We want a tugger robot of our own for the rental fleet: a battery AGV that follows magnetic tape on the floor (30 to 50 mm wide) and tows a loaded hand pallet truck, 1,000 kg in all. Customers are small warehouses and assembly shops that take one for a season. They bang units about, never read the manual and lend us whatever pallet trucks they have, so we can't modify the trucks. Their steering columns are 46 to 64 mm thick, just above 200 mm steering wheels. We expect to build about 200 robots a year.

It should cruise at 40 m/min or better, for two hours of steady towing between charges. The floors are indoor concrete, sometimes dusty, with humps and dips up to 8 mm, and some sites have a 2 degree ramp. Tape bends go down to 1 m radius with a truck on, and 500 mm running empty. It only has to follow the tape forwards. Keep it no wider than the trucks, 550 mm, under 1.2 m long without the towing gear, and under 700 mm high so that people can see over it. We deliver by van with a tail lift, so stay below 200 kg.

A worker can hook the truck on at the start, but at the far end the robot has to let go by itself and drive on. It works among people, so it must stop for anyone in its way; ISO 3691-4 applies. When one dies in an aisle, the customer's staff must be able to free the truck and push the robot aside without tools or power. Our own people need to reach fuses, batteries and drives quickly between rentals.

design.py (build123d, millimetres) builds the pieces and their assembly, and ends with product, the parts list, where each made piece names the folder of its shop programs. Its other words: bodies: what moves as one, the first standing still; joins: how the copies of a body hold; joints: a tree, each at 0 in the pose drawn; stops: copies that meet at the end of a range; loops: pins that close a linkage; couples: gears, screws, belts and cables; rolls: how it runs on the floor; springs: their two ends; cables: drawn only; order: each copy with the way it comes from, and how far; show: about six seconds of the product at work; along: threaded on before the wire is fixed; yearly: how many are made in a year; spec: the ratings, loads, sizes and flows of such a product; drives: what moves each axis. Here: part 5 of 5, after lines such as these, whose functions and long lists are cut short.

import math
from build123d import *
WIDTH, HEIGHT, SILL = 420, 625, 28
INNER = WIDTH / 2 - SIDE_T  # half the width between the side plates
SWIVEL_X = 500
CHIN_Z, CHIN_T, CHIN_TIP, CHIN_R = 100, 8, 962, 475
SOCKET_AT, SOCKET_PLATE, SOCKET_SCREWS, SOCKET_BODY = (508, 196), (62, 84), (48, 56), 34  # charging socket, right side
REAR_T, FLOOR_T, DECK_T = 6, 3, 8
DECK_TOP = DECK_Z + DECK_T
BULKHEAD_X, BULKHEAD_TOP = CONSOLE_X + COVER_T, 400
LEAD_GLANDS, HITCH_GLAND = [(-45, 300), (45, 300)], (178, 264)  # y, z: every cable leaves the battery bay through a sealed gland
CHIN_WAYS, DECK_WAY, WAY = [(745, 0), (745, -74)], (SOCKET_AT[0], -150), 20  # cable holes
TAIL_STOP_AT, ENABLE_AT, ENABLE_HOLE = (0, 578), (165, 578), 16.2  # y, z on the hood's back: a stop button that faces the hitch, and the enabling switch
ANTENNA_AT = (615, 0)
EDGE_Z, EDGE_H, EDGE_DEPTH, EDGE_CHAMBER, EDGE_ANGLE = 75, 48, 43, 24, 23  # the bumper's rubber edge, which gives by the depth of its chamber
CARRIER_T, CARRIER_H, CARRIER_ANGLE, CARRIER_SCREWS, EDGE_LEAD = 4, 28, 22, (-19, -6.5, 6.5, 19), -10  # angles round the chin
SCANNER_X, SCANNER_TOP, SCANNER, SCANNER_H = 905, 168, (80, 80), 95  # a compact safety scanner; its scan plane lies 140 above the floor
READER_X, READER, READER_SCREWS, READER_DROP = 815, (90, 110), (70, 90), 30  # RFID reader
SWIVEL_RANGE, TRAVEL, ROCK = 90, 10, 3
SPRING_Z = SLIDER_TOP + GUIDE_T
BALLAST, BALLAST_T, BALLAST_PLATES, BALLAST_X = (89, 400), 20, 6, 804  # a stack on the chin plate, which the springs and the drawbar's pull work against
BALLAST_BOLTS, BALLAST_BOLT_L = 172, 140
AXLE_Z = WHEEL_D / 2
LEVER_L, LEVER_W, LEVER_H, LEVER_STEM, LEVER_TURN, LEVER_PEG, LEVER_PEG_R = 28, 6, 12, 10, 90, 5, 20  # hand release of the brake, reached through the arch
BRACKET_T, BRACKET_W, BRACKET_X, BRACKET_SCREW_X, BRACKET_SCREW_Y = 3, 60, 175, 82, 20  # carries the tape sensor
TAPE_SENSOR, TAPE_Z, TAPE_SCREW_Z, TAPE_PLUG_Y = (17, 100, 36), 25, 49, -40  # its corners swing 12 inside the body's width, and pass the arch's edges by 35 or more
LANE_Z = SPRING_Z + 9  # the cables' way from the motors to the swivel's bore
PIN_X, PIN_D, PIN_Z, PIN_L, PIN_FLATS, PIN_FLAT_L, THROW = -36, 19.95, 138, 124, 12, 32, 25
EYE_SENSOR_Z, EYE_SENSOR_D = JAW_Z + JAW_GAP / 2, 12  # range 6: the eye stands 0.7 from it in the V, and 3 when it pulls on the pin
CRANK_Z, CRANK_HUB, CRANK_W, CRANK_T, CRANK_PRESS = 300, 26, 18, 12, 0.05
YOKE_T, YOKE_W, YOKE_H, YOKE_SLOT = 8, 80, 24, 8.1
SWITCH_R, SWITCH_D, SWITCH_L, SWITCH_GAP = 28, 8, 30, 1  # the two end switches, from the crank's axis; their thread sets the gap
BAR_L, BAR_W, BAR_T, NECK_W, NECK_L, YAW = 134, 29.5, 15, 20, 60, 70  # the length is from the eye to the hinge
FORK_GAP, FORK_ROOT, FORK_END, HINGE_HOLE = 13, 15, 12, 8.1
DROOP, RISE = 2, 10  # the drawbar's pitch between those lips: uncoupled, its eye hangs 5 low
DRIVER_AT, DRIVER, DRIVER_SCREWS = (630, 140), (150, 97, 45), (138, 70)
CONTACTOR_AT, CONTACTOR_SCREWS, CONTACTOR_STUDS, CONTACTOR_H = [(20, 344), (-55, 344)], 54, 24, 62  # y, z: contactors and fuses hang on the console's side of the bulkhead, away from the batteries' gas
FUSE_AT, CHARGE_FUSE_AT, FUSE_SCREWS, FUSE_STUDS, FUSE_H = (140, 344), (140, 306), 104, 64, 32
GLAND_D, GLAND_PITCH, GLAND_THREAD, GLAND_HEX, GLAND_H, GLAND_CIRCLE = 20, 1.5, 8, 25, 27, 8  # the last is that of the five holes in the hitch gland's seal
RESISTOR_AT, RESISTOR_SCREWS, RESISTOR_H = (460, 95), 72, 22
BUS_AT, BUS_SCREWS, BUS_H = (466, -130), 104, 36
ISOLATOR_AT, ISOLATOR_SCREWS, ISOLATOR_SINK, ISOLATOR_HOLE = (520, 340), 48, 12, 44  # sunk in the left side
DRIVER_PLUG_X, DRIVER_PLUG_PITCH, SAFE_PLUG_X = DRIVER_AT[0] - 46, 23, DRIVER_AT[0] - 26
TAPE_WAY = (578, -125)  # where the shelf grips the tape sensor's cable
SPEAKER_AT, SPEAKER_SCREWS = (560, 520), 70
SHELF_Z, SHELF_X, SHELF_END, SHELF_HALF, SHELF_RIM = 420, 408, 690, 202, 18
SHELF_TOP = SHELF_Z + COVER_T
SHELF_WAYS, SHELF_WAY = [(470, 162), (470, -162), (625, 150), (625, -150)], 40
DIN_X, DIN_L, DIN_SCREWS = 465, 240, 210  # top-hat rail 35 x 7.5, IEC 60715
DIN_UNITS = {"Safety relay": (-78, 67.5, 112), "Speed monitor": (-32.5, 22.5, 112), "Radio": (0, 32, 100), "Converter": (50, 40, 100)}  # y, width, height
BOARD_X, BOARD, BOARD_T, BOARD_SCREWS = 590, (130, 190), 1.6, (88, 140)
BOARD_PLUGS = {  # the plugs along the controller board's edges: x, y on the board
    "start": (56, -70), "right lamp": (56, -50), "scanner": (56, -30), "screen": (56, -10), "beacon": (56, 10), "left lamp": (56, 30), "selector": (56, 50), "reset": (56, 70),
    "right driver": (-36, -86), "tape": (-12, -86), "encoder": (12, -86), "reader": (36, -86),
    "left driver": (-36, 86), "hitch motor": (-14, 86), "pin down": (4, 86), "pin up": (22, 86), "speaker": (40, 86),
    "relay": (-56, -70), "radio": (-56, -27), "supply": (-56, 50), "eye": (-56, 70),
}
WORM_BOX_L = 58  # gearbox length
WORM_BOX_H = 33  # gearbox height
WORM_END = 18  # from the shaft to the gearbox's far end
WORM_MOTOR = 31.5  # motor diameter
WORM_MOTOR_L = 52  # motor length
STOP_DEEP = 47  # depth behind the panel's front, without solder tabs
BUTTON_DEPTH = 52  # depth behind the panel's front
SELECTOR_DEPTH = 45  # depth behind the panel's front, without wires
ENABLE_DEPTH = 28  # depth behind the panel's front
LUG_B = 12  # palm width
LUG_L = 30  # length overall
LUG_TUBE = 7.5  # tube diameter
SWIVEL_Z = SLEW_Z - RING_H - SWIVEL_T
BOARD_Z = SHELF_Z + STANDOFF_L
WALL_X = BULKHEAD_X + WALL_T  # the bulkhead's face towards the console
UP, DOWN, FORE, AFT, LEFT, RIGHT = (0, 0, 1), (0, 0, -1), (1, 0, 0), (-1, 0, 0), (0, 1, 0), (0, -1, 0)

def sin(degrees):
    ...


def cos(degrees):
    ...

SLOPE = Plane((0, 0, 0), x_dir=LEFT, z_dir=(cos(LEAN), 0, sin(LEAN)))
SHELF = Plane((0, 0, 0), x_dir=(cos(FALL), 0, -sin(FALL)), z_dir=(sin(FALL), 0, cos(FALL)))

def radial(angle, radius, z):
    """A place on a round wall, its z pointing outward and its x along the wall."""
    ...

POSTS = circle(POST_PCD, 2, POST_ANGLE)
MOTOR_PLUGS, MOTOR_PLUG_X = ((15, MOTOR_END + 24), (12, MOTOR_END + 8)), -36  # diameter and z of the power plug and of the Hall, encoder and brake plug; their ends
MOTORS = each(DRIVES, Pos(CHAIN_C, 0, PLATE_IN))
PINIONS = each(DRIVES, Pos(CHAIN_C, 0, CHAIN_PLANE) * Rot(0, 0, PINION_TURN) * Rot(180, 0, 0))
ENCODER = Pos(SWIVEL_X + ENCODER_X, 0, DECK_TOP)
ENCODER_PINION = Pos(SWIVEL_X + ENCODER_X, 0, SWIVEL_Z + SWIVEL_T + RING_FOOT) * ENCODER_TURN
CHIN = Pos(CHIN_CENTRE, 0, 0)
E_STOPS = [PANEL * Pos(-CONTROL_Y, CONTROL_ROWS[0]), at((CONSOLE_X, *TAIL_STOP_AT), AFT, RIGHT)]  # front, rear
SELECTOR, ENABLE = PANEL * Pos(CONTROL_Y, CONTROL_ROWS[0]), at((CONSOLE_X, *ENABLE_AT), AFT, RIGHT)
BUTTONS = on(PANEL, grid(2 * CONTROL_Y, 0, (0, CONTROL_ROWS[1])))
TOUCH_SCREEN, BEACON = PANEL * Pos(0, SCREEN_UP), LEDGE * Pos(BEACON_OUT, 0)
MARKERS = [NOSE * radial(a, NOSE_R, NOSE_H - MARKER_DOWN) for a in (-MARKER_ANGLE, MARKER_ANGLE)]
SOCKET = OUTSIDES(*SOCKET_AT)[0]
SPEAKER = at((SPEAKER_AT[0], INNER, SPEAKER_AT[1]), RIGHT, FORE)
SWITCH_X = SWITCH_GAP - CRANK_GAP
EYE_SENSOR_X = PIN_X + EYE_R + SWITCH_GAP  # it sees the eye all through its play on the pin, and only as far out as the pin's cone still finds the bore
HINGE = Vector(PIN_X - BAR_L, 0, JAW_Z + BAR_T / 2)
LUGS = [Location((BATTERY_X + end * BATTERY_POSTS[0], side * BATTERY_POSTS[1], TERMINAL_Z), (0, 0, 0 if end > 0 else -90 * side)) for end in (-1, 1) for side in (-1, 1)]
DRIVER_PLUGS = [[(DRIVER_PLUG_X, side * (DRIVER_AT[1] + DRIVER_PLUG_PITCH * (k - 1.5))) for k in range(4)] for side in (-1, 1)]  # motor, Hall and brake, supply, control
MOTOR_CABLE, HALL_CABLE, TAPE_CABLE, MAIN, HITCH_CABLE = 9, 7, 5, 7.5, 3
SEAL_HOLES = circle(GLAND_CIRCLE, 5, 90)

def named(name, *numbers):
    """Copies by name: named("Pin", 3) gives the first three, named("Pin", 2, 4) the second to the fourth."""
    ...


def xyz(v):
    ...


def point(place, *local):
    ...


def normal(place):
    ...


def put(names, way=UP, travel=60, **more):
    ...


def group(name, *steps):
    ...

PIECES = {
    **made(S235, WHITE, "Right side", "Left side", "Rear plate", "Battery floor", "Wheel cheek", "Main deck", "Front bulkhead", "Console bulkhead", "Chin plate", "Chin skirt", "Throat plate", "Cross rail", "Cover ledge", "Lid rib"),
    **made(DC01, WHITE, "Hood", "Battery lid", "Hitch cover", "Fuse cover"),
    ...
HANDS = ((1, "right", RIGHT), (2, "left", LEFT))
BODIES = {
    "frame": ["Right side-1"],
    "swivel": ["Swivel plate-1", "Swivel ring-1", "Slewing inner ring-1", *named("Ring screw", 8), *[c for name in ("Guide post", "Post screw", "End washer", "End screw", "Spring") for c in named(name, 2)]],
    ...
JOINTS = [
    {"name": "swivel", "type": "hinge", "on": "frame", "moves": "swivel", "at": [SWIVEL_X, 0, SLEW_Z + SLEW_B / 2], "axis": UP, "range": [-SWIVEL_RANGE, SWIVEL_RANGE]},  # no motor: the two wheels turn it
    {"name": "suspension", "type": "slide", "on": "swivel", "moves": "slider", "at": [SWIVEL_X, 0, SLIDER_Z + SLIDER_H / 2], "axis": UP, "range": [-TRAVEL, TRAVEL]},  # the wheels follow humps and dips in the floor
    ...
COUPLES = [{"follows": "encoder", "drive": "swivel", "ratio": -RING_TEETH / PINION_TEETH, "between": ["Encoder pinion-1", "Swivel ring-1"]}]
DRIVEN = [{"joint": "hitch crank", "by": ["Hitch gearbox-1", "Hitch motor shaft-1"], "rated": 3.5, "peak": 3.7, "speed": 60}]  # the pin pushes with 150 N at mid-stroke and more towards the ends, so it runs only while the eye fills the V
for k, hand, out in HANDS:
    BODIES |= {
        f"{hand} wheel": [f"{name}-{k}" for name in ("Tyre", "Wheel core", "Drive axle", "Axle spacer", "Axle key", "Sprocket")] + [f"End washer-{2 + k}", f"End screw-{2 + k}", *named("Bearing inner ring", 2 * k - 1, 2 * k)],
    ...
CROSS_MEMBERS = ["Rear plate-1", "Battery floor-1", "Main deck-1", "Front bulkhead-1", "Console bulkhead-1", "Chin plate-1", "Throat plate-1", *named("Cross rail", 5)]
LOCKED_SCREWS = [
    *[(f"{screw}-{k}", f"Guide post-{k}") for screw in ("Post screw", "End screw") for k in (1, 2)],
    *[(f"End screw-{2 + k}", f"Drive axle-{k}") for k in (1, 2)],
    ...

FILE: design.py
JOINS = [
    # MIG fillet welds on the frame, TIG on the nose
    *[[member, side, "weld"] for member in CROSS_MEMBERS for side in ("Right side-1", "Left side-1")],
    *[[cheek, "Battery floor-1", "weld"] for cheek in named("Wheel cheek", 4)],  # welded against the outer walls of their slots; the axle bolt draws them on to the tube
    *[[ledge, wall, "weld"] for ledge, wall in zip(named("Cover ledge", 6), 2 * ["Right side-1"] + 2 * ["Left side-1"] + 2 * ["Console bulkhead-1"])],
    *[[rib, "Battery lid-1", "weld"] for rib in named("Lid rib", 3)],
    ["Collar arm-1", "Collar-1", "weld"], ["Eye bush-1", "Drawbar-1", "press"], ["Lock pin-1", "Drawbar-1", "snap"],
    *[[a, b, "weld"] for a, b in (("Battery floor-1", "Rear plate-1"), ("Main deck-1", "Battery floor-1"), ("Front bulkhead-1", "Main deck-1"), ("Front bulkhead-1", "Chin plate-1"), ("Console bulkhead-1", "Main deck-1"),
                                  ("Chin skirt-1", "Chin plate-1"), ("Throat plate-1", "Chin plate-1"), ("Nose front-1", "Fascia-1"), ("Nose floor-1", "Nose front-1"), ("Fascia lug-1", "Fascia-1"), ("Fascia lug-2", "Fascia-1"))],
    *[[nut, "Battery lid-1", "press"] for nut in named("Lid nut", 4)],
    *[[insert, "Electrical shelf-1", "press"] for insert in named("Rail nut", 2) + named("Board standoff", 6)],
    *[[f"Terminal boot-{k + 1}", f"Battery-{k % 2 + 1}", "press"] for k in range(4)],
    ["Crank bush-1", "Rear plate-1", "press"], ["Crank journal-1", "Hitch crank-1", "press"],
    *[[pull, "Hood-1", "snap"] for pull in named("Flush pull", 2)],
    *[[bush, wall, "press"] for bush, wall in zip(named("Cable bush", 3), 2 * ["Chin plate-1"] + ["Main deck-1"])],
    ["Hole plug-1", "Right side-1", "snap"], ["Hole plug-2", "Left side-1", "snap"], ["Safety edge-1", "Bumper carrier-1", "glue"], ["Release sign-1", "Hitch cover-1", "glue"],
    *[[f"{name}-1", "DIN rail-1", "snap"] for name in DIN_UNITS],
    *[[bush, "Hitch block-1", "press"] for bush in named("Pin bush", 3)],
    *[[f"Stop buffer-{k}", f"Stop sleeve-{k}", "glue"] for k in (1, 2)],
    *[[f"Tyre-{k}", f"Wheel core-{k}", "overmould"] for k in (1, 2)],
    *[[screw, into, "glue"] for screw, into in LOCKED_SCREWS],  # thread locker that a key undoes
    *[[part, "Guide block-1", "press"] for part in named("Guide bush", 4) + named("Rocker pin", 2)],
    *[[f"Rocker bush-{k}", f"Rocker plate-{k}", "press"] for k in (1, 2)],
    *[[f"Dowel-{k + 1}", f"Rocker plate-{2 - (k + k // 2) % 2}", "press"] for k in range(4)],
    *[[f"Bearing inner ring-{k + 1}", f"Drive axle-{k // 2 + 1}", "press"] for k in range(4)],
]


def drive_steps(k, out):
    """One side of the carriage, built from its wheel plate outward."""
    out, first = Vector(out), 2 * k - 1
    bearing = lambda n: [f"Bearing inner ring-{n}", f"Bearing outer ring-{n}"]
    return [
        put(f"Wheel plate-{k}", out), put(named("Carriage screw", 4 * k - 3, 4 * k), out),
        group(f"axle {k}", f"Drive axle-{k}", put(bearing(first), -out), put(bearing(first + 1), out, 100)),
        group(f"housing {k}", f"Bearing housing-{k}", put(f"@axle {k}", out), put(f"Circlip-{k}", out, 80)),
        put(f"@housing {k}", out, 80), put(named("Housing screw", 4 * k - 3, 4 * k), out), put(f"Axle spacer-{k}", out, 80), put(f"Axle key-{k}", UP, 20), put(f"Sprocket-{k}", out),
    ]


def motor_steps(k, out):
    out, ahead = Vector(out), Vector(out).cross(Vector(DOWN))
    return [
        {"put": [f"{name}-{k}" for name in ("Gearhead", "Gearhead shaft", "Motor stator", "Motor rotor", "Motor encoder", "Motor brake", "Motor cap", "Brake lever")], "path": [xyz(-out * 40), xyz(ahead * 120)]},
        put(named("Gearhead screw", 4 * k - 3, 4 * k), out),  # run in loose
        put(f"Sprocket-{2 + k}", out),
        put(f"Sprocket screw-{2 * k - 1}", normal(PINIONS[k - 1] * radial(0, 1, 0)), 40), put(f"Sprocket screw-{2 * k}", normal(PINIONS[k - 1] * radial(90, 1, 0)), 40),
        {"put": [f"Chain-{k}"], "in_place": "threaded"},  # the gearmotor is then drawn outward until the chain gives 2 at mid-span, and its screws are tightened
        group(f"wheel {k}", f"Wheel core-{k}", {"put": [f"Tyre-{k}"], "in_place": "poured"}),  # injected round the core
        put(f"@wheel {k}", out), put(f"End washer-{2 + k}", out), put(f"End screw-{2 + k}", out), put(f"Chain guard-{k}", UP, 120), put(named("Guard screw", 2 * k - 1, 2 * k)),
    ]


def stop_steps(k):
    out = normal(E_STOPS[k - 1])
    return [put(f"Stop legend-{k}", out), put([f"Emergency stop body-{k}", f"Emergency stop head-{k}"], out), put(f"Emergency stop nut-{k}", -out), put(f"Emergency stop contacts-{k}", -out)]


def both_sides(name, travel=40, first=1):
    return [put(f"{name}-{first}", RIGHT, travel), put(f"{name}-{first + 1}", LEFT, travel)]


OUT = SLOPE.z_dir
ORDER = [
    # The inner plates are slotted together and welded; this core then lies on the right side plate, in a jig
    {"put": ["Right side-1"]},
    group("chin", "Chin plate-1", put("Chin skirt-1", DOWN), put("Throat plate-1"), put("Front bulkhead-1")),
    group("core", "Battery floor-1", put(named("Wheel cheek", 4), DOWN), put("Rear plate-1", AFT), put("Main deck-1"), put("@chin", DOWN), put("Console bulkhead-1")),
    *[put(member, LEFT, 40) for member in ("@core", named("Cross rail", 5), "Left side-1")], put(named("Cover ledge", 6)),
    put(named("Cable bush", 3)), put([*named("Battery gland", 2), "Hitch gland-1"], AFT, 30), *both_sides("Hole plug"),
    # Swivel
    put(["Slewing outer ring-1", "Slewing inner ring-1"], DOWN, 220), put(named("Slewing screw", 8), DOWN),
    put(["Encoder-1", "Encoder shaft-1"]), put("Encoder pinion-1", DOWN, 200), {"put": ["Pinion screw-1"], "path": [xyz(normal(ENCODER_PINION * radial(0, 1, 0)) * 40), [0, 0, -230]]},
    *[group(f"stop {k}", f"Stop sleeve-{k}", put(f"Stop buffer-{k}", DOWN)) for k in (1, 2)], put(["@stop 1", "@stop 2"], DOWN, 200), put(named("Stop screw", 2), DOWN),
    group("swivel", "Swivel plate-1", put(named("Guide post", 2), DOWN), put(named("Post screw", 2)), put("Swivel ring-1")),
    put("@swivel", DOWN, 200), put(named("Ring screw", 8), DOWN),
    # Carriage
    group("slider", "Guide block-1", put(named("Guide bush", 2), DOWN), put(named("Guide bush", 3, 4)), put("Rocker pin-1", FORE), put("Rocker pin-2", AFT), put("Guide plate-1"), put(named("Guide plate screw", 4))),
    *[group(f"rocker {k}", f"Rocker plate-{k}", put(f"Rocker bush-{k}", inward), put(f"Dowel-{3 - k}", RIGHT), put(f"Dowel-{2 + k}", LEFT)) for k, inward in ((1, AFT), (2, FORE))],
    group("tape", "Sensor bracket-1", put("Tape sensor-1", FORE), put(named("Sensor screw", 2), AFT)),
    group("carriage", "@slider", put("@rocker 1", FORE), put("@rocker 2", AFT), *drive_steps(1, RIGHT), *drive_steps(2, LEFT), *motor_steps(1, RIGHT), *motor_steps(2, LEFT), put("@tape", UP, 120), put(named("Bracket screw", 2))),
    put(named("Spring", 2), DOWN, 180), put("@carriage", DOWN, 160), put(named("End washer", 2), DOWN), put(named("End screw", 2), DOWN),
    # Support wheels, bumper and sensors
    *[step for k, _, out in HANDS for step in (
        group(f"rear wheel {k}", {"put": [f"Rear wheel {part}-{k}" for part in ("centre", "tread", "bearings")]}, put(f"Axle tube-{k}", out)),
        put(f"@rear wheel {k}", DOWN, 130), put(f"Axle bolt-{k}", -Vector(out), 80), put(f"Axle nut-{k}", out, 15))],
    group("bumper", "Bumper carrier-1", put("Safety edge-1", FORE)), put("@bumper", FORE),
    *[put(f"Bumper screw-{k + 1}", (-cos(a), -sin(a), 0), 20) for k, a in enumerate(CARRIER_SCREWS)],
    *[put([f"Castor {part}-{k}" for part in ("plate", "fork", "wheel")], DOWN, 110) for k in (1, 2)],
    *[{"put": [f"Castor screw-{k + 1}"], "path": [[0, 0, -15], [0, 4 if k % 2 else -4, 0], [0, 0, -90]]} for k in range(8)],
    group("scanner", "Scanner tray-1", put([f"Scanner {part}-1" for part in ("base", "case", "window")]), put(named("Scanner screw", 4), DOWN)),
    put("@scanner", DOWN, 150), put(named("Tray screw", 4), DOWN),
    put(named("Reader spacer", 4), DOWN), put("RFID reader-1", DOWN), put(named("Reader screw", 4), DOWN),
    put(named("Ballast bolt", 2), DOWN, BALLAST_BOLT_L + 10), *[{"put": [plate], "path": [[0, 0, BALLAST_BOLT_L - k * BALLAST_T], [200, 0, 0]]} for k, plate in enumerate(named("Ballast plate", BALLAST_PLATES))], put(named("Ballast nut", 2)),
    # Hitch
    group("hitch block", "Hitch block-1", put("Pin bush-1", UP, 100), put("Pin bush-2"), put("Pin bush-3"), put(named("Eye guide", 2), AFT, 80), put(named("Eye guide screw", 2), FORE)),
    put("@hitch block", AFT), put(named("Hitch screw", 4), FORE),
    put("Crank bush-1", AFT), put(named("End switch", 2), AFT), put("Eye sensor-1", FORE), put([*named("Switch nut", 2), "Eye sensor nut-1"], FORE),
    put(["Hitch gearbox-1", "Hitch motor-1", "Hitch motor tags-1", "Hitch motor shaft-1"], FORE), put(named("Hitch motor screw", 4), AFT),
    group("crank", "Hitch crank-1", put("Crank journal-1", AFT)), put("@crank", AFT),
    group("drawbar", "Drawbar-1", put("Eye bush-1")), put("@drawbar", AFT, 80),
    group("collar", "Collar arm-1", put("Collar-1", AFT), put("Collar cap-1", AFT), put(named("Collar screw", 2), AFT, 80)), put("@collar", AFT, 80),  # on the column, to 10 N m
    put(["Lock pin-1", "Lock pin handle-1", "Lock pin button-1"], LEFT),
    group("pin", "Hitch pin-1", put("Pin yoke-1", FORE), put(named("Yoke screw", 2), AFT)), put("@pin", UP, 140), put("Crank pin-1", AFT),
    put("Hitch cover-1", AFT, 80), put(named("Hitch cover screw", 2), AFT), put("Release sign-1", AFT),
    # Electrics
    {"put": named("Motor driver", 2), "path": [[0, 0, 70], [200, 0, 0]]}, put(["Power block-1", "Precharge resistor-1"], UP, 400),
    {"put": named("Deck screw", 8), "path": [[0, 0, 70], [200, 0, 0]]}, put(named("Deck screw", 9, 14), UP, 400),
    {"put": [*named("Contactor", 2), "Fuse block-1", "Charge fuse block-1"], "path": [[80, 0, 0], [0, 0, 350]]}, put(named("Switchgear screw", 8), FORE),
    put(named("Cable bracket", 2), UP, 400), put(named("Deck screw", 15, 18), UP, 400), put(named("Motor cable grip", 2) + named("Hall cable grip", 2)),
    put(named("Isolator spacer", 4), RIGHT, 20), {"put": ["Isolator-1", "Isolator knob-1"], "path": [[0, -20, 0], [0, 0, 330]]}, put(named("Isolator screw", 4), LEFT),
    put("Speaker-1", RIGHT), put(named("Speaker screw", 4), RIGHT),
    put(["Charging socket-1", "Charging flap-1"], RIGHT), put(named("Socket screw", 4), RIGHT),
    group("shelf", "Electrical shelf-1", put(named("Rail nut", 2) + named("Board standoff", 6), DOWN), put([*named("Shelf grommet", 4), "Tape cable grip-1"]), put("DIN rail-1"), put(named("Rail screw", 2)), put([f"{name}-1" for name in DIN_UNITS]),
          put("Controller board-1"), put(named("Board screw", 6))),
    {"put": ["@shelf"], "path": [[0, 0, 8], [-300, 0, 0]]}, put(named("Shelf screw", 4)),
    *[group(f"battery guide {k}", f"Battery guide-{k}", put(f"Clamp rod-{k}"), put(f"Rod nut-{k}", UP, 220), put(f"Rod nut-{2 + k}", DOWN)) for k in (1, 2)],
    put(["@battery guide 1", "@battery guide 2"], UP, 240), *both_sides("Guide screw"), *both_sides("Guide screw", first=3),
    put(named("Battery", 2), UP, 240), put("Battery clamp-1"), put(named("Clamp nut", 2)),  # to 1 N m
    put(named("Battery lug", 4)), put(named("Terminal bolt", 4)), put(named("Terminal boot", 4)),
    # Covers
    group("nose", "Fascia-1", put(named("Fascia lug", 2), -OUT), put("Nose front-1", -SHELF.z_dir), put("Nose floor-1", -SHELF.z_dir),
          put(["Screen case-1", "Screen glass-1"], OUT), put(named("Screen screw", 4), -OUT), *stop_steps(1),
          put(["Button barrel-1", "Start button-1"], OUT), put(["Button barrel-2", "Reset button-1"], OUT), put(named("Button nut", 2), -OUT), put(named("Button contacts", 2), -OUT),
          put(["Selector head-1", "Selector lock-1"], OUT), put("Selector nut-1", -OUT), put("Selector contacts-1", -OUT),
          put(["Beacon base-1", "Beacon lens-1"], SHELF.z_dir), put("Beacon nut-1", -SHELF.z_dir, 25),
          *[step for k in (1, 2) for step in (put(f"Marker lamp-{k}", normal(MARKERS[k - 1])), put(f"Panel nut-{k}", -normal(MARKERS[k - 1]), 25))]),
    {"put": ["@nose"], "path": [[4, 0, 0], [0, 0, 36], [220, 0, 0]]}, *both_sides("Fascia screw"), put(named("Nose screw", 2), FORE),
    group("lid", "Battery lid-1", put(named("Lid rib", 3), DOWN), put("Lid nut-1", LEFT), put("Lid nut-2", RIGHT), put(named("Lid nut", 3, 4), FORE)),
    group("hood", "Hood-1", put(named("Flush pull", 2)), put("Antenna-1"), put("Panel nut-3", DOWN), *stop_steps(2), put(["Enabling switch-1", "Enabling button-1"], AFT), put("Enabling nut-1", FORE)),
    put("@hood", UP, 280), put(named("Hood screw", 2)), put(named("Hood screw", 3, 5), AFT),
    {"put": ["@lid"], "path": [[0, 0, 60], [-400, 0, 0]]}, *both_sides("Lid screw"), put(named("Lid screw", 3, 4), AFT),
    put("Fuse cover-1", LEFT), put(named("Fuse cover screw", 4), LEFT),
]


def run(body, d, *corners):
    """Points with their directions along straight runs between corners, with bends of 3.3 diameters."""
    corners = [Vector(c) for c in corners]
    ways = [(b - a).normalized() for a, b in zip(corners, corners[1:])]
    points = [(corners[0], ways[0])]
    for corner, into, out in zip(corners[1:], ways, ways[1:]):
        lead = 3.3 * d * math.tan(math.radians(into.get_angle(out)) / 2)
        points += [(corner - into * lead, into), (corner + out * lead, out)]
    points.append((corners[-1], ways[-1]))
    return [[body, xyz(p), xyz(way)] for (p, way), (last, _) in zip(points, points[-1:] + points) if (p - last).length > 1]


def cable(d, finish, *corners):
    return {"d": d, "finish": finish, "through": run("frame", d, *corners)}


def swivel_cable(d, finish, body, start, rise, crown, toward, *corners):
    """From a plug on `body`, over the guide plate, up the swivel's bore at `rise`, then in a free arch to the frame."""
    top = (toward[0] * 0.55 + rise[0] * 0.45, toward[1] * 0.55 + rise[1] * 0.45, crown)
    (_, *plug), *lane = run("slider", d, *start, (*rise, LANE_Z), (*rise, DECK_TOP))
    return {"d": d, "finish": finish, "through": [[body, *plug], *lane] + run("frame", d, top, (*toward, crown), *corners)}


def to_plug(name, z, pole=0):
    """The last two corners of a cable that comes down on one of the board's plugs."""
    x, y = BOARD_PLUGS[name]
    return (BOARD_X + x + pole, y, z), (BOARD_X + x + pole, y, BOARD_Z + BOARD_T)


def to_unit(name, side, z, y=0):
    """The same for a unit on the rail: its terminals lie on a ledge at the back (-1) and at the front (1)."""
    middle, _, high = DIN_UNITS[name]
    return (DIN_X + 40 * side, middle + y, z), (DIN_X + 40 * side, middle + y, SHELF_TOP + high - 24)


def behind(place, depth, length, up=0):
    """The first two corners of a cable that leaves the back of a device."""
    return point(place, 0, up, -depth), point(place, 0, up, -depth - length)


def riser(name, z=480):
    """From the nose up past the front of the shelf, to a plug."""
    y = BOARD_PLUGS[name][1]
    return (RISER_X, y, 370), (RISER_X, y, z), *to_plug(name, z)


def via_shelf(way, dx, dy, low, high):
    x, y = SHELF_WAYS[way]
    return (x + dx, y + dy, low), (x + dx, y + dy, high)


def via_chin(way, dx, dy, low, high):
    x, y = CHIN_WAYS[way]
    return (x + dx, y + dy, low), (x + dx, y + dy, high)


def stud(at, dx, dy, high, z):
    """A terminal on top of a unit on the deck, and a corner above it."""
    return (at[0] + dx, at[1] + dy, DECK_TOP + high), (at[0] + dx, at[1] + dy, z)


def wall_stud(at, dy, out, dz=0):
    """A place on a contactor or fuse block, which hang on the bulkhead."""
    return WALL_X + out, at[0] + dy, at[1] + dz


def battery_lead(k):
    """From a front terminal down to its gland."""
    y, z = LEAD_GLANDS[k]
    return LUG_ENDS[2 + k], (306, y, LUG_Z), (356, y, z)


def hitch_way(hole):
    """Through one hole of the hitch gland's seal."""
    y, z = (a + b for a, b in zip(HITCH_GLAND, SEAL_HOLES[hole]))
    return (BULKHEAD_X - GLAND_H - 12, y, z), (WALL_X + 20, y, z)


RED, BLUE, DARK, GREY, AMBER = "red rubber", "blue rubber", "black rubber", "grey rubber", "orange rubber"
BRANCH, RISER_X = 5, SHELF_END + 14
LUG_ENDS = [point(lug, LUG_L - LUG_B / 2, 0, LUG_TUBE / 2) for lug in LUGS]
LUG_Z = LUG_ENDS[0][2]
ISOLATOR_X, ISOLATOR_Z, ISOLATOR_BACK = *ISOLATOR_AT, INNER - ISOLATOR_SINK - 55
OUTLETS = [[[point(motor, MOTOR_PLUG_X - out, LANE_Z - AXLE_Z, z) for out in (0, lead)] for (_, z), lead in zip(MOTOR_PLUGS, (16, 26))] for motor in MOTORS]
TAPE_OUTLET = [(SWIVEL_X + BRACKET_X + TAPE_SENSOR[0] / 2, TAPE_PLUG_Y, z) for z in (TAPE_Z + TAPE_SENSOR[2] + 10, LANE_Z)]
TAPE_LANE = [(SWIVEL_X + x, -56, LANE_Z) for x in (100, 9)]  # outside the front spring
SCANNER_BACK, SCANNER_LEAD_Z = SCANNER_X - SCANNER[0] / 2, 80
CONTACTOR_LUG, FUSE_LUG = CONTACTOR_H - 5, FUSE_H - 4  # where a lead lies on its stud
GLAND_Z = LEAD_GLANDS[0][1]
SAFE_PLUGS, LOOP_PLUGS = [[(SAFE_PLUG_X, side * (DRIVER_AT[1] + way * DRIVER_PLUG_PITCH / 2)) for side in (-1, 1)] for way in (1, -1)]
PLUG_Z = DECK_TOP + DRIVER[2]
TAG_X, TAG_Y = REAR_T + WORM_BOX_H / 2, WORM_BOX_L - WORM_END + WORM_MOTOR_L + 8

# Rails
#   Battery, 24 V, 75 Ah: two 12 V blocks in series, 16 mm2, through the 60 A fuse to the isolator. Every lead that only this fuse guards is 6 mm2 or more. Neither pole is bonded to the frame
#   Charging, 12.5 A: from the socket through its own 25 A fuse to the 60 A fuse, so that it charges with the isolator off
#   Drive, 24 V, 42 A rated and 90 A for seconds: from the isolator through both contactors in series to the power block, then 6 mm2 to each driver
#     The 47 ohm resistor charges the drivers' capacitors before the contactors close; it passes 0.5 A at most
#   Logic, 24 V, 5 A: from the isolator through the fused converter to the controller board and on to the safety relay with its speed monitor; 5 V and 3.3 V are made on the board
#   Released, 24 V, 2 A: from the safety relay's contacts to both contactor coils, both drivers' safe torque off inputs, both brakes and the hitch motor's H-bridge
# Loads and inputs
#   Each drive motor, 21 A rated: its driver, by a 3 x 2.5 mm2 torsion cable up the swivel; its Hall sensors, encoder, release switch and brake (0.4 A): the same driver, by a second cable
#     Hall and encoder signals are looped through the driver's plugs, past its electronics, to the speed monitor: two channels for each wheel
#     The driver only switches the brake. Its supply is the released rail, never the drive rail, so a coasting motor can't hold it open. With a release lever turned, the driver won't run
#   Each driver, the tape sensor, the swivel encoder, the RFID reader, the screen and the radio: RS-485 and 24 V from a plug on the board, each with a surge suppressor
#   Hitch motor, 0.6 A: the board's H-bridge, limited to 0.64 A; its two end switches, the eye sensor, the scanner's warning fields, the start button and the safety relay's signal for manual: the board's inputs
#     The robot stands braked while a worker rolls the truck's eye into the V. The pin goes down on the start button, and only while the eye sensor reports
#     It is coupled while eye sensor and lower end switch agree; the sensor reaches past the eye's play, so this holds under tow. At a stop it raises the pin by itself and drives on
#     The hitch motor is the only part in the battery bay that switches current, and it has no supply while the charger is plugged in
#   Beacon, marker lamps and button lamps: the board's low-side outputs; speaker: its amplifier; antenna: the radio
#   On the board, each pin-out has a plug of its own series or pin count. No traction current passes through it
# Stop circuit, each by its own cable to the safety relay
#   It opens on: either emergency stop (2 NC each), the safety edge, the scanner's two OSSD lines, the speed monitor, the charging socket's pilot contact, or the end of the controller's watchdog pulses
#   It closes only on the reset button, and only if both contactors' mirror contacts have shut; after the scanner alone, by itself once the field has been clear for 2 s
#   The reset button acts as it is let go, and bridges nothing. The key selector (1 NO + 1 NC) and the enabling switch (2 channels) are each checked for agreement
# Speed and direction, the mean of both wheels, are held by the speed monitor whatever the controller asks
#   Automatic: forward only, 47 m/min at most. The robot never reverses by itself
#     The monitor selects the scanner's protective field: 2 m ahead of the bumper above 10 m/min, 1 m up to that. Tags set 20 m/min before ramps and, under tow, 9 m/min before bends
#     It stops 1,000 kg within either field; down a dusty ramp the load stays at 700 kg until 1,000 has been tested there and the monitor holds the 20 m/min
#   Manual, by the key: 3 m/min at most either way, jogged at the screen, and only while a worker at the console's left holds the enabling switch in its middle position
#     Only then is the scanner bridged. The edge stays in circuit, unless the monitor sees both wheels reversing off it
#     The edge switches within 5 mm. From 3 m/min the train then stands within the edge's 24 mm chamber
CABLES = [
    # Battery and drive rails
    cable(MAIN, DARK, LUG_ENDS[0], LUG_ENDS[1]),
    cable(MAIN, DARK, *battery_lead(0), (BUS_AT[0], *LEAD_GLANDS[0]), *stud(BUS_AT, 0, 30, BUS_H, GLAND_Z)[::-1]),
    cable(MAIN, RED, *battery_lead(1), wall_stud(LEAD_GLANDS[1], 0, FUSE_LUG), wall_stud(FUSE_AT, -FUSE_STUDS / 2 - 4.5, FUSE_LUG, -4)),
    cable(MAIN, RED, *[wall_stud(FUSE_AT, FUSE_STUDS / 2, out) for out in (FUSE_H, ISOLATOR_X - 32 - WALL_X)]),
    cable(MAIN, RED, (ISOLATOR_X + 18, ISOLATOR_BACK, 350), (ISOLATOR_X + 18, 100, 350), *[wall_stud(CONTACTOR_AT[0], CONTACTOR_STUDS / 2 + dy, CONTACTOR_LUG) for dy in (55, 5)]),
    cable(MAIN, RED, *[wall_stud(place, way * (CONTACTOR_STUDS / 2 + 5), CONTACTOR_LUG) for place, way in zip(CONTACTOR_AT, (-1, 1))]),
    cable(MAIN, RED, wall_stud(CONTACTOR_AT[1], -CONTACTOR_STUDS / 2 - 5, CONTACTOR_LUG), *stud(BUS_AT, -15, -30, BUS_H, CONTACTOR_AT[1][1])[::-1]),
    cable(BRANCH, RED, (ISOLATOR_X - 12, ISOLATOR_BACK, 325), (ISOLATOR_X - 12, RESISTOR_AT[1] + 24, 325), *stud(RESISTOR_AT, 0, 24, RESISTOR_H, 325)[::-1]),
    cable(BRANCH, RED, *stud(RESISTOR_AT, 0, -24, RESISTOR_H, 314), *stud(BUS_AT, -15, -10, BUS_H, 314)[::-1]),
    *[cable(BRANCH, colour, *stud(BUS_AT, dx, dy, BUS_H, z), (x, y + pole, z), (x, y + pole, PLUG_Z)) for (x, y), pole, colour, dx, dy, z in (
        (DRIVER_PLUGS[0][2], -4, RED, 15, -30, 312), (DRIVER_PLUGS[0][2], 4, DARK, 15, 10, 322), (DRIVER_PLUGS[1][2], -4, RED, 3, -10, 392), (DRIVER_PLUGS[1][2], 4, DARK, -3, 10, 402))],
    # Charging
    cable(BRANCH, DARK, point(SOCKET, -7, 0, -24), (DECK_WAY[0] - 4, DECK_WAY[1], SOCKET_AT[1]), (DECK_WAY[0] - 4, DECK_WAY[1], 298), *stud(BUS_AT, 15, 30, BUS_H, 298)[::-1]),
    cable(BRANCH, RED, point(SOCKET, 7, 0, -24), (DECK_WAY[0] + 4, DECK_WAY[1], SOCKET_AT[1]), (DECK_WAY[0] + 4, DECK_WAY[1], 286), (DECK_WAY[0] + 4, -80, 286), (WALL_X + FUSE_LUG, -30, 280),
          (WALL_X + FUSE_LUG, 70, 280), wall_stud(CHARGE_FUSE_AT, -FUSE_STUDS / 2 - 5, FUSE_LUG, -3)),
    cable(BRANCH, RED, wall_stud(FUSE_AT, FUSE_STUDS / 2, FUSE_LUG, -6), wall_stud(CHARGE_FUSE_AT, FUSE_STUDS / 2, FUSE_LUG, 6)),
    # Logic rail
    cable(BRANCH, RED, (ISOLATOR_X - 26, 170, ISOLATOR_Z + 32), (ISOLATOR_X - 26, 170, 382), *via_shelf(0, 9, 7, 404, 545), *to_unit("Converter", -1, 545, 10)),
    cable(BRANCH, DARK, *stud(BUS_AT, -15, 30, BUS_H, 292), (436, -130, 340), *via_shelf(1, 8, 0, 385, 546), (DIN_X + 8, -20, 546), *to_unit("Converter", -1, 546, -10)),
    cable(4, GREY, *to_unit("Converter", 1, 526)[::-1], *to_plug("supply", 526)),
    # Through the swivel
    swivel_cable(MOTOR_CABLE, AMBER, "carriage", OUTLETS[0][0], (SWIVEL_X + 11, 2), 334, DRIVER_PLUGS[0][0], (*DRIVER_PLUGS[0][0], PLUG_Z)),
    swivel_cable(HALL_CABLE, GREY, "carriage", OUTLETS[0][1], (SWIVEL_X + 2, 13), 348, DRIVER_PLUGS[0][1], (*DRIVER_PLUGS[0][1], PLUG_Z)),
    swivel_cable(MOTOR_CABLE, AMBER, "carriage", OUTLETS[1][0], (SWIVEL_X - 11, -2), 368, DRIVER_PLUGS[1][0], (*DRIVER_PLUGS[1][0], PLUG_Z)),
    swivel_cable(HALL_CABLE, GREY, "carriage", OUTLETS[1][1], (SWIVEL_X - 2, -13), 382, DRIVER_PLUGS[1][1], (*DRIVER_PLUGS[1][1], PLUG_Z)),
    swivel_cable(TAPE_CABLE, DARK, "slider", TAPE_OUTLET + TAPE_LANE, (SWIVEL_X + 9, -11), 368, TAPE_WAY, (*TAPE_WAY, 480), *to_plug("tape", 480)),
    # Drivers, encoder and reader
    cable(5, GREY, (*DRIVER_PLUGS[0][3], PLUG_Z), (*DRIVER_PLUGS[0][3], 330), *via_shelf(3, -5, -7, 385, 456), (BOARD_X - 36, -140, 456), *to_plug("right driver", 456)),
    cable(5, GREY, (*DRIVER_PLUGS[1][3], PLUG_Z), (*DRIVER_PLUGS[1][3], 330), *via_shelf(2, 7, 3, 385, 500), *to_plug("left driver", 500)),
    cable(5, DARK, point(ENCODER, 0, 0, 38), point(ENCODER, 0, 0, 66), (SHELF_WAYS[3][0], -60, 320), *via_shelf(3, 2, 9, 385, 466), *to_plug("encoder", 466)),
    cable(5, DARK, (READER_X - READER[0] / 2, 0, 57), *via_chin(0, -4.5, 0, 57, 250), (690, -110, 330), *via_shelf(3, 9, -2, 380, 470), *to_plug("reader", 470)),
    # Stop circuit
    cable(5, GREY, *behind(E_STOPS[0], STOP_DEEP - 1, 26), (RISER_X, -106, 470), (RISER_X - 6, -106, 556), *to_unit("Safety relay", 1, 556, -28)),
    cable(5, GREY, *behind(E_STOPS[1], STOP_DEEP - 1, 22), (DIN_X, -48, TAIL_STOP_AT[1]), *to_unit("Safety relay", -1, TAIL_STOP_AT[1], 14)),
    cable(4, GREY, *behind(ENABLE, ENABLE_DEPTH, 70), (DIN_X + 28, -70, ENABLE_AT[1] - 12), *to_unit("Safety relay", -1, ENABLE_AT[1] - 12, 4)),
    cable(4, DARK, *behind(CHIN * radial(EDGE_LEAD, CHIN_R + CARRIER_T, EDGE_Z), 0, 50), *via_chin(1, 0, 0, 82, 275), (RISER_X + 10, -90, 370), (RISER_X, -90, 545), *to_unit("Safety relay", 1, 545, -12)),
    cable(5, DARK, (SCANNER_BACK, -3.5, SCANNER_LEAD_Z), *via_chin(0, 2, -3.5, SCANNER_LEAD_Z, 255), (RISER_X + 16, -82, 330), (RISER_X + 6, -82, 556), *to_unit("Safety relay", 1, 556, -4)),
    cable(4, GREY, *to_unit("Safety relay", 1, 528, 8)[::-1], *to_plug("relay", 528)),
    cable(3, GREY, *to_unit("Safety relay", 1, 520, 2)[::-1], *to_plug("selector", 520)),
    *[cable(5, AMBER, (*plug, PLUG_Z), (*plug, 330), *via_shelf(way, dx, dy, 385, 536), *to_unit("Safety relay", 1, 536, y))
      for plug, (way, dx, dy, y) in zip(SAFE_PLUGS, ((3, -11, 0, -20), (2, -8, 7, 29)))],
    *[cable(5, BLUE, (*plug, PLUG_Z), (*plug, 330), *via_shelf(way, dx, dy, 385, z), *to_unit("Speed monitor", 1, z, y))
      for plug, (way, dx, dy, z, y) in zip(LOOP_PLUGS, ((3, -6, 8, 576, -5), (2, 7, -9, 546, 5)))],
    cable(3, GREY, *to_unit("Speed monitor", -1, 526, 4)[::-1], *to_unit("Safety relay", -1, 526, 26)),
    cable(4, GREY, *behind(BUTTONS[1], BUTTON_DEPTH, 14, 8), (RISER_X - 14, 100, 556), *to_unit("Safety relay", 1, 556, 22)),
    cable(4, GREY, *behind(SELECTOR * Pos(10, 0), SELECTOR_DEPTH, 14), (RISER_X - 6, 150, 470), (RISER_X - 24, 140, 566), *to_unit("Safety relay", 1, 566, 15)),

    *[cable(4, BLUE, wall_stud(place, 0, out, 19), wall_stud(place, 0, out, up), *via_shelf(1, -6, dy + 4, place[1] + up, z), *to_unit("Safety relay", -1, z, 2 * dy - 8))
      for place, (out, up, dy, z) in zip(CONTACTOR_AT, ((26, 42, 4, 548), (18, 35, -4, 540)))],
    cable(3, GREY, point(SOCKET, 0, -10, -24), (DECK_WAY[0], DECK_WAY[1] + 5, SOCKET_AT[1] - 10), (DECK_WAY[0], DECK_WAY[1] + 5, 276), (DECK_WAY[0], -176, 330), *via_shelf(1, -8, -7, 385, 532), *to_unit("Safety relay", -1, 532, -26)),
    # Hitch
    *[cable(2.5, colour, (TAG_X, TAG_Y, CRANK_Z + side * 0.33 * WORM_MOTOR), (TAG_X, 178, CRANK_Z + side * 0.33 * WORM_MOTOR), (300, 178, 280 + 3 * side), *hitch_way(hole),
            *via_shelf(0, -6 * side, -11, 272 + 3 * side, 458 + 3 * side), (BOARD_X - 14, 125 + 3 * side, 458 + 3 * side), *to_plug("hitch motor", 458 + 3 * side, 1.5 * side))
      for side, colour, hole in ((1, RED, 1), (-1, DARK, 2))],
    *[cable(HITCH_CABLE, GREY, (SWITCH_X + SWITCH_L + 2.5, 0, CRANK_Z + side * SWITCH_R), (35, 0, CRANK_Z + side * SWITCH_R), (35, 198, CRANK_Z + side * SWITCH_R), (300, 198, 282 + 3 * side), *hitch_way(hole),
            *via_shelf(0, -4 * side, -1, 274 + 3 * side, z), (BOARD_X + BOARD_PLUGS[name][0], 135, z), *to_plug(name, z)) for side, name, z, hole in ((1, "pin up", 474, 0), (-1, "pin down", 468, 4))],
    cable(HITCH_CABLE, GREY, (EYE_SENSOR_X + SWITCH_L + 2.5, 0, EYE_SENSOR_Z), (30, 0, EYE_SENSOR_Z), (30, 198, EYE_SENSOR_Z + 25), (300, 198, 262), *hitch_way(3), *via_shelf(0, 10, -3, 265, 448), *to_plug("eye", 448)),
    # Nose and fascia
    cable(6, DARK, (SCANNER_BACK, 3.5, SCANNER_LEAD_Z), *via_chin(0, 2, 3.5, SCANNER_LEAD_Z, 300), *riser("scanner")),
    *[cable(3.5, DARK, *behind(lamp, 14, 25), (790, BOARD_PLUGS[name][1], 250), *riser(name)) for lamp, name in zip(MARKERS, ("right lamp", "left lamp"))],
    cable(3.5, DARK, *behind(BEACON, 18, 25), (800, BOARD_PLUGS["beacon"][1], 240), *riser("beacon")),
    cable(5, GREY, *behind(TOUCH_SCREEN, 32, 22, 25), *to_plug("screen", 480)),
    *[cable(4, GREY, *behind(place, BUTTON_DEPTH, 14), *to_plug(name, 492)) for place, name in zip(BUTTONS, ("start", "reset"))],
    # Speaker and radio
    cable(3.5, DARK, point(SPEAKER, 0, 0, 38), point(SPEAKER, 0, 0, 58), *to_plug("speaker", SPEAKER_AT[1])),
    cable(4, GREY, *to_unit("Radio", 1, 516, -7)[::-1], *to_plug("radio", 516)),
    cable(3, DARK, (*ANTENNA_AT, HEIGHT - 14), (*ANTENNA_AT, 575), *to_unit("Radio", 1, 575, 8)),
]

product = {
    "name": "Tape-guided tugger AGV, 1,000 kg",
    "yearly": 200,
    "pieces": PIECES,
    "bodies": BODIES,
    "joins": JOINS,
    "joints": JOINTS,
    "stops": [
        {"joint": "swivel", "at": SWIVEL_RANGE, "between": ["Swivel plate-1", "Stop buffer-1"]}, {"joint": "swivel", "at": -SWIVEL_RANGE, "between": ["Swivel plate-1", "Stop buffer-2"]},
        {"joint": "suspension", "at": TRAVEL, "between": ["Guide plate-1", "Guide post-1"]}, {"joint": "suspension", "at": -TRAVEL, "between": ["Guide block-1", "End washer-1"]},
        *[{"joint": "rocker", "at": end, "between": ["Rocker plate-1", "Guide plate-1"]} for end in (-ROCK, ROCK)],
        *[{"joint": f"{hand} brake release", "at": end, "between": [f"Brake lever-{k}", f"Motor cap-{k}"]} for k, hand, _ in HANDS for end in (0, LEVER_TURN)],
        {"joint": "drawbar", "at": YAW, "between": ["Drawbar-1", "Eye guide-1"]}, {"joint": "drawbar", "at": -YAW, "between": ["Drawbar-1", "Eye guide-2"]},
        *[{"joint": "drawbar pitch", "at": end, "between": ["Collar arm-1", "Drawbar-1"]} for end in (-DROOP, RISE)],
    ],
    "loops": [{"between": ["pin", "crank"], "at": [PIN_X + (PIN_FLATS + YOKE_T) / 2, 0, CRANK_Z - THROW], "axis": FORE, "type": "slot", "along": LEFT}],
    "couples": COUPLES,
    "drives": DRIVEN,
    "springs": [{"copy": f"Spring-{k + 1}", "from": ["slider", [SWIVEL_X + x, y, SPRING_Z]], "to": ["swivel", [SWIVEL_X + x, y, SWIVEL_Z]]} for k, (x, y) in enumerate(POSTS)],
    "rolls": {"along": FORE, "wheels": [[f"{hand} {joint}", f"{tread}-{k}"] for k, hand, _ in HANDS for joint, tread in (("wheel", "Tyre"), ("rear wheel", "Rear wheel tread"), ("castor wheel", "Castor wheel"))]},
    "cables": CABLES,
    "order": ORDER,
    "show": [
        {"light": True, "seconds": 0.4},
        {"move": {"roll": 500}, "seconds": 1.6},
        {"move": {"suspension": TRAVEL, "rocker": ROCK, "drawbar pitch": RISE / 2}, "seconds": 0.5},
        {"move": {"suspension": 0, "rocker": 0, "drawbar pitch": 0}, "seconds": 0.5},
        {"move": {"swivel": SWIVEL_RANGE, "drawbar": -40}, "seconds": 1.2},
        {"move": {"swivel": 0, "drawbar": 0}, "seconds": 1},
        {"move": {"hitch crank": 180}, "seconds": 1.2},
    ],
    "spec": {
        "size": [None, WIDTH, HEIGHT], "volts": 24, "watts": 1050,  # drawn from the battery at rated load
        "grams": 199000,
        "loads": [{"on": "Drawbar-1", "newtons": 1100, "way": AFT, "at": xyz(HINGE + (FORK_ROOT, 0, 0))}],  # the snatch of a train of 1,000 kg
        "work": [{"drive": "hitch crank", "by": "motor", "out": "hitch pin", "travel": 2 * THROW, "newtons": 100, "rated": 3500}],
    },
}
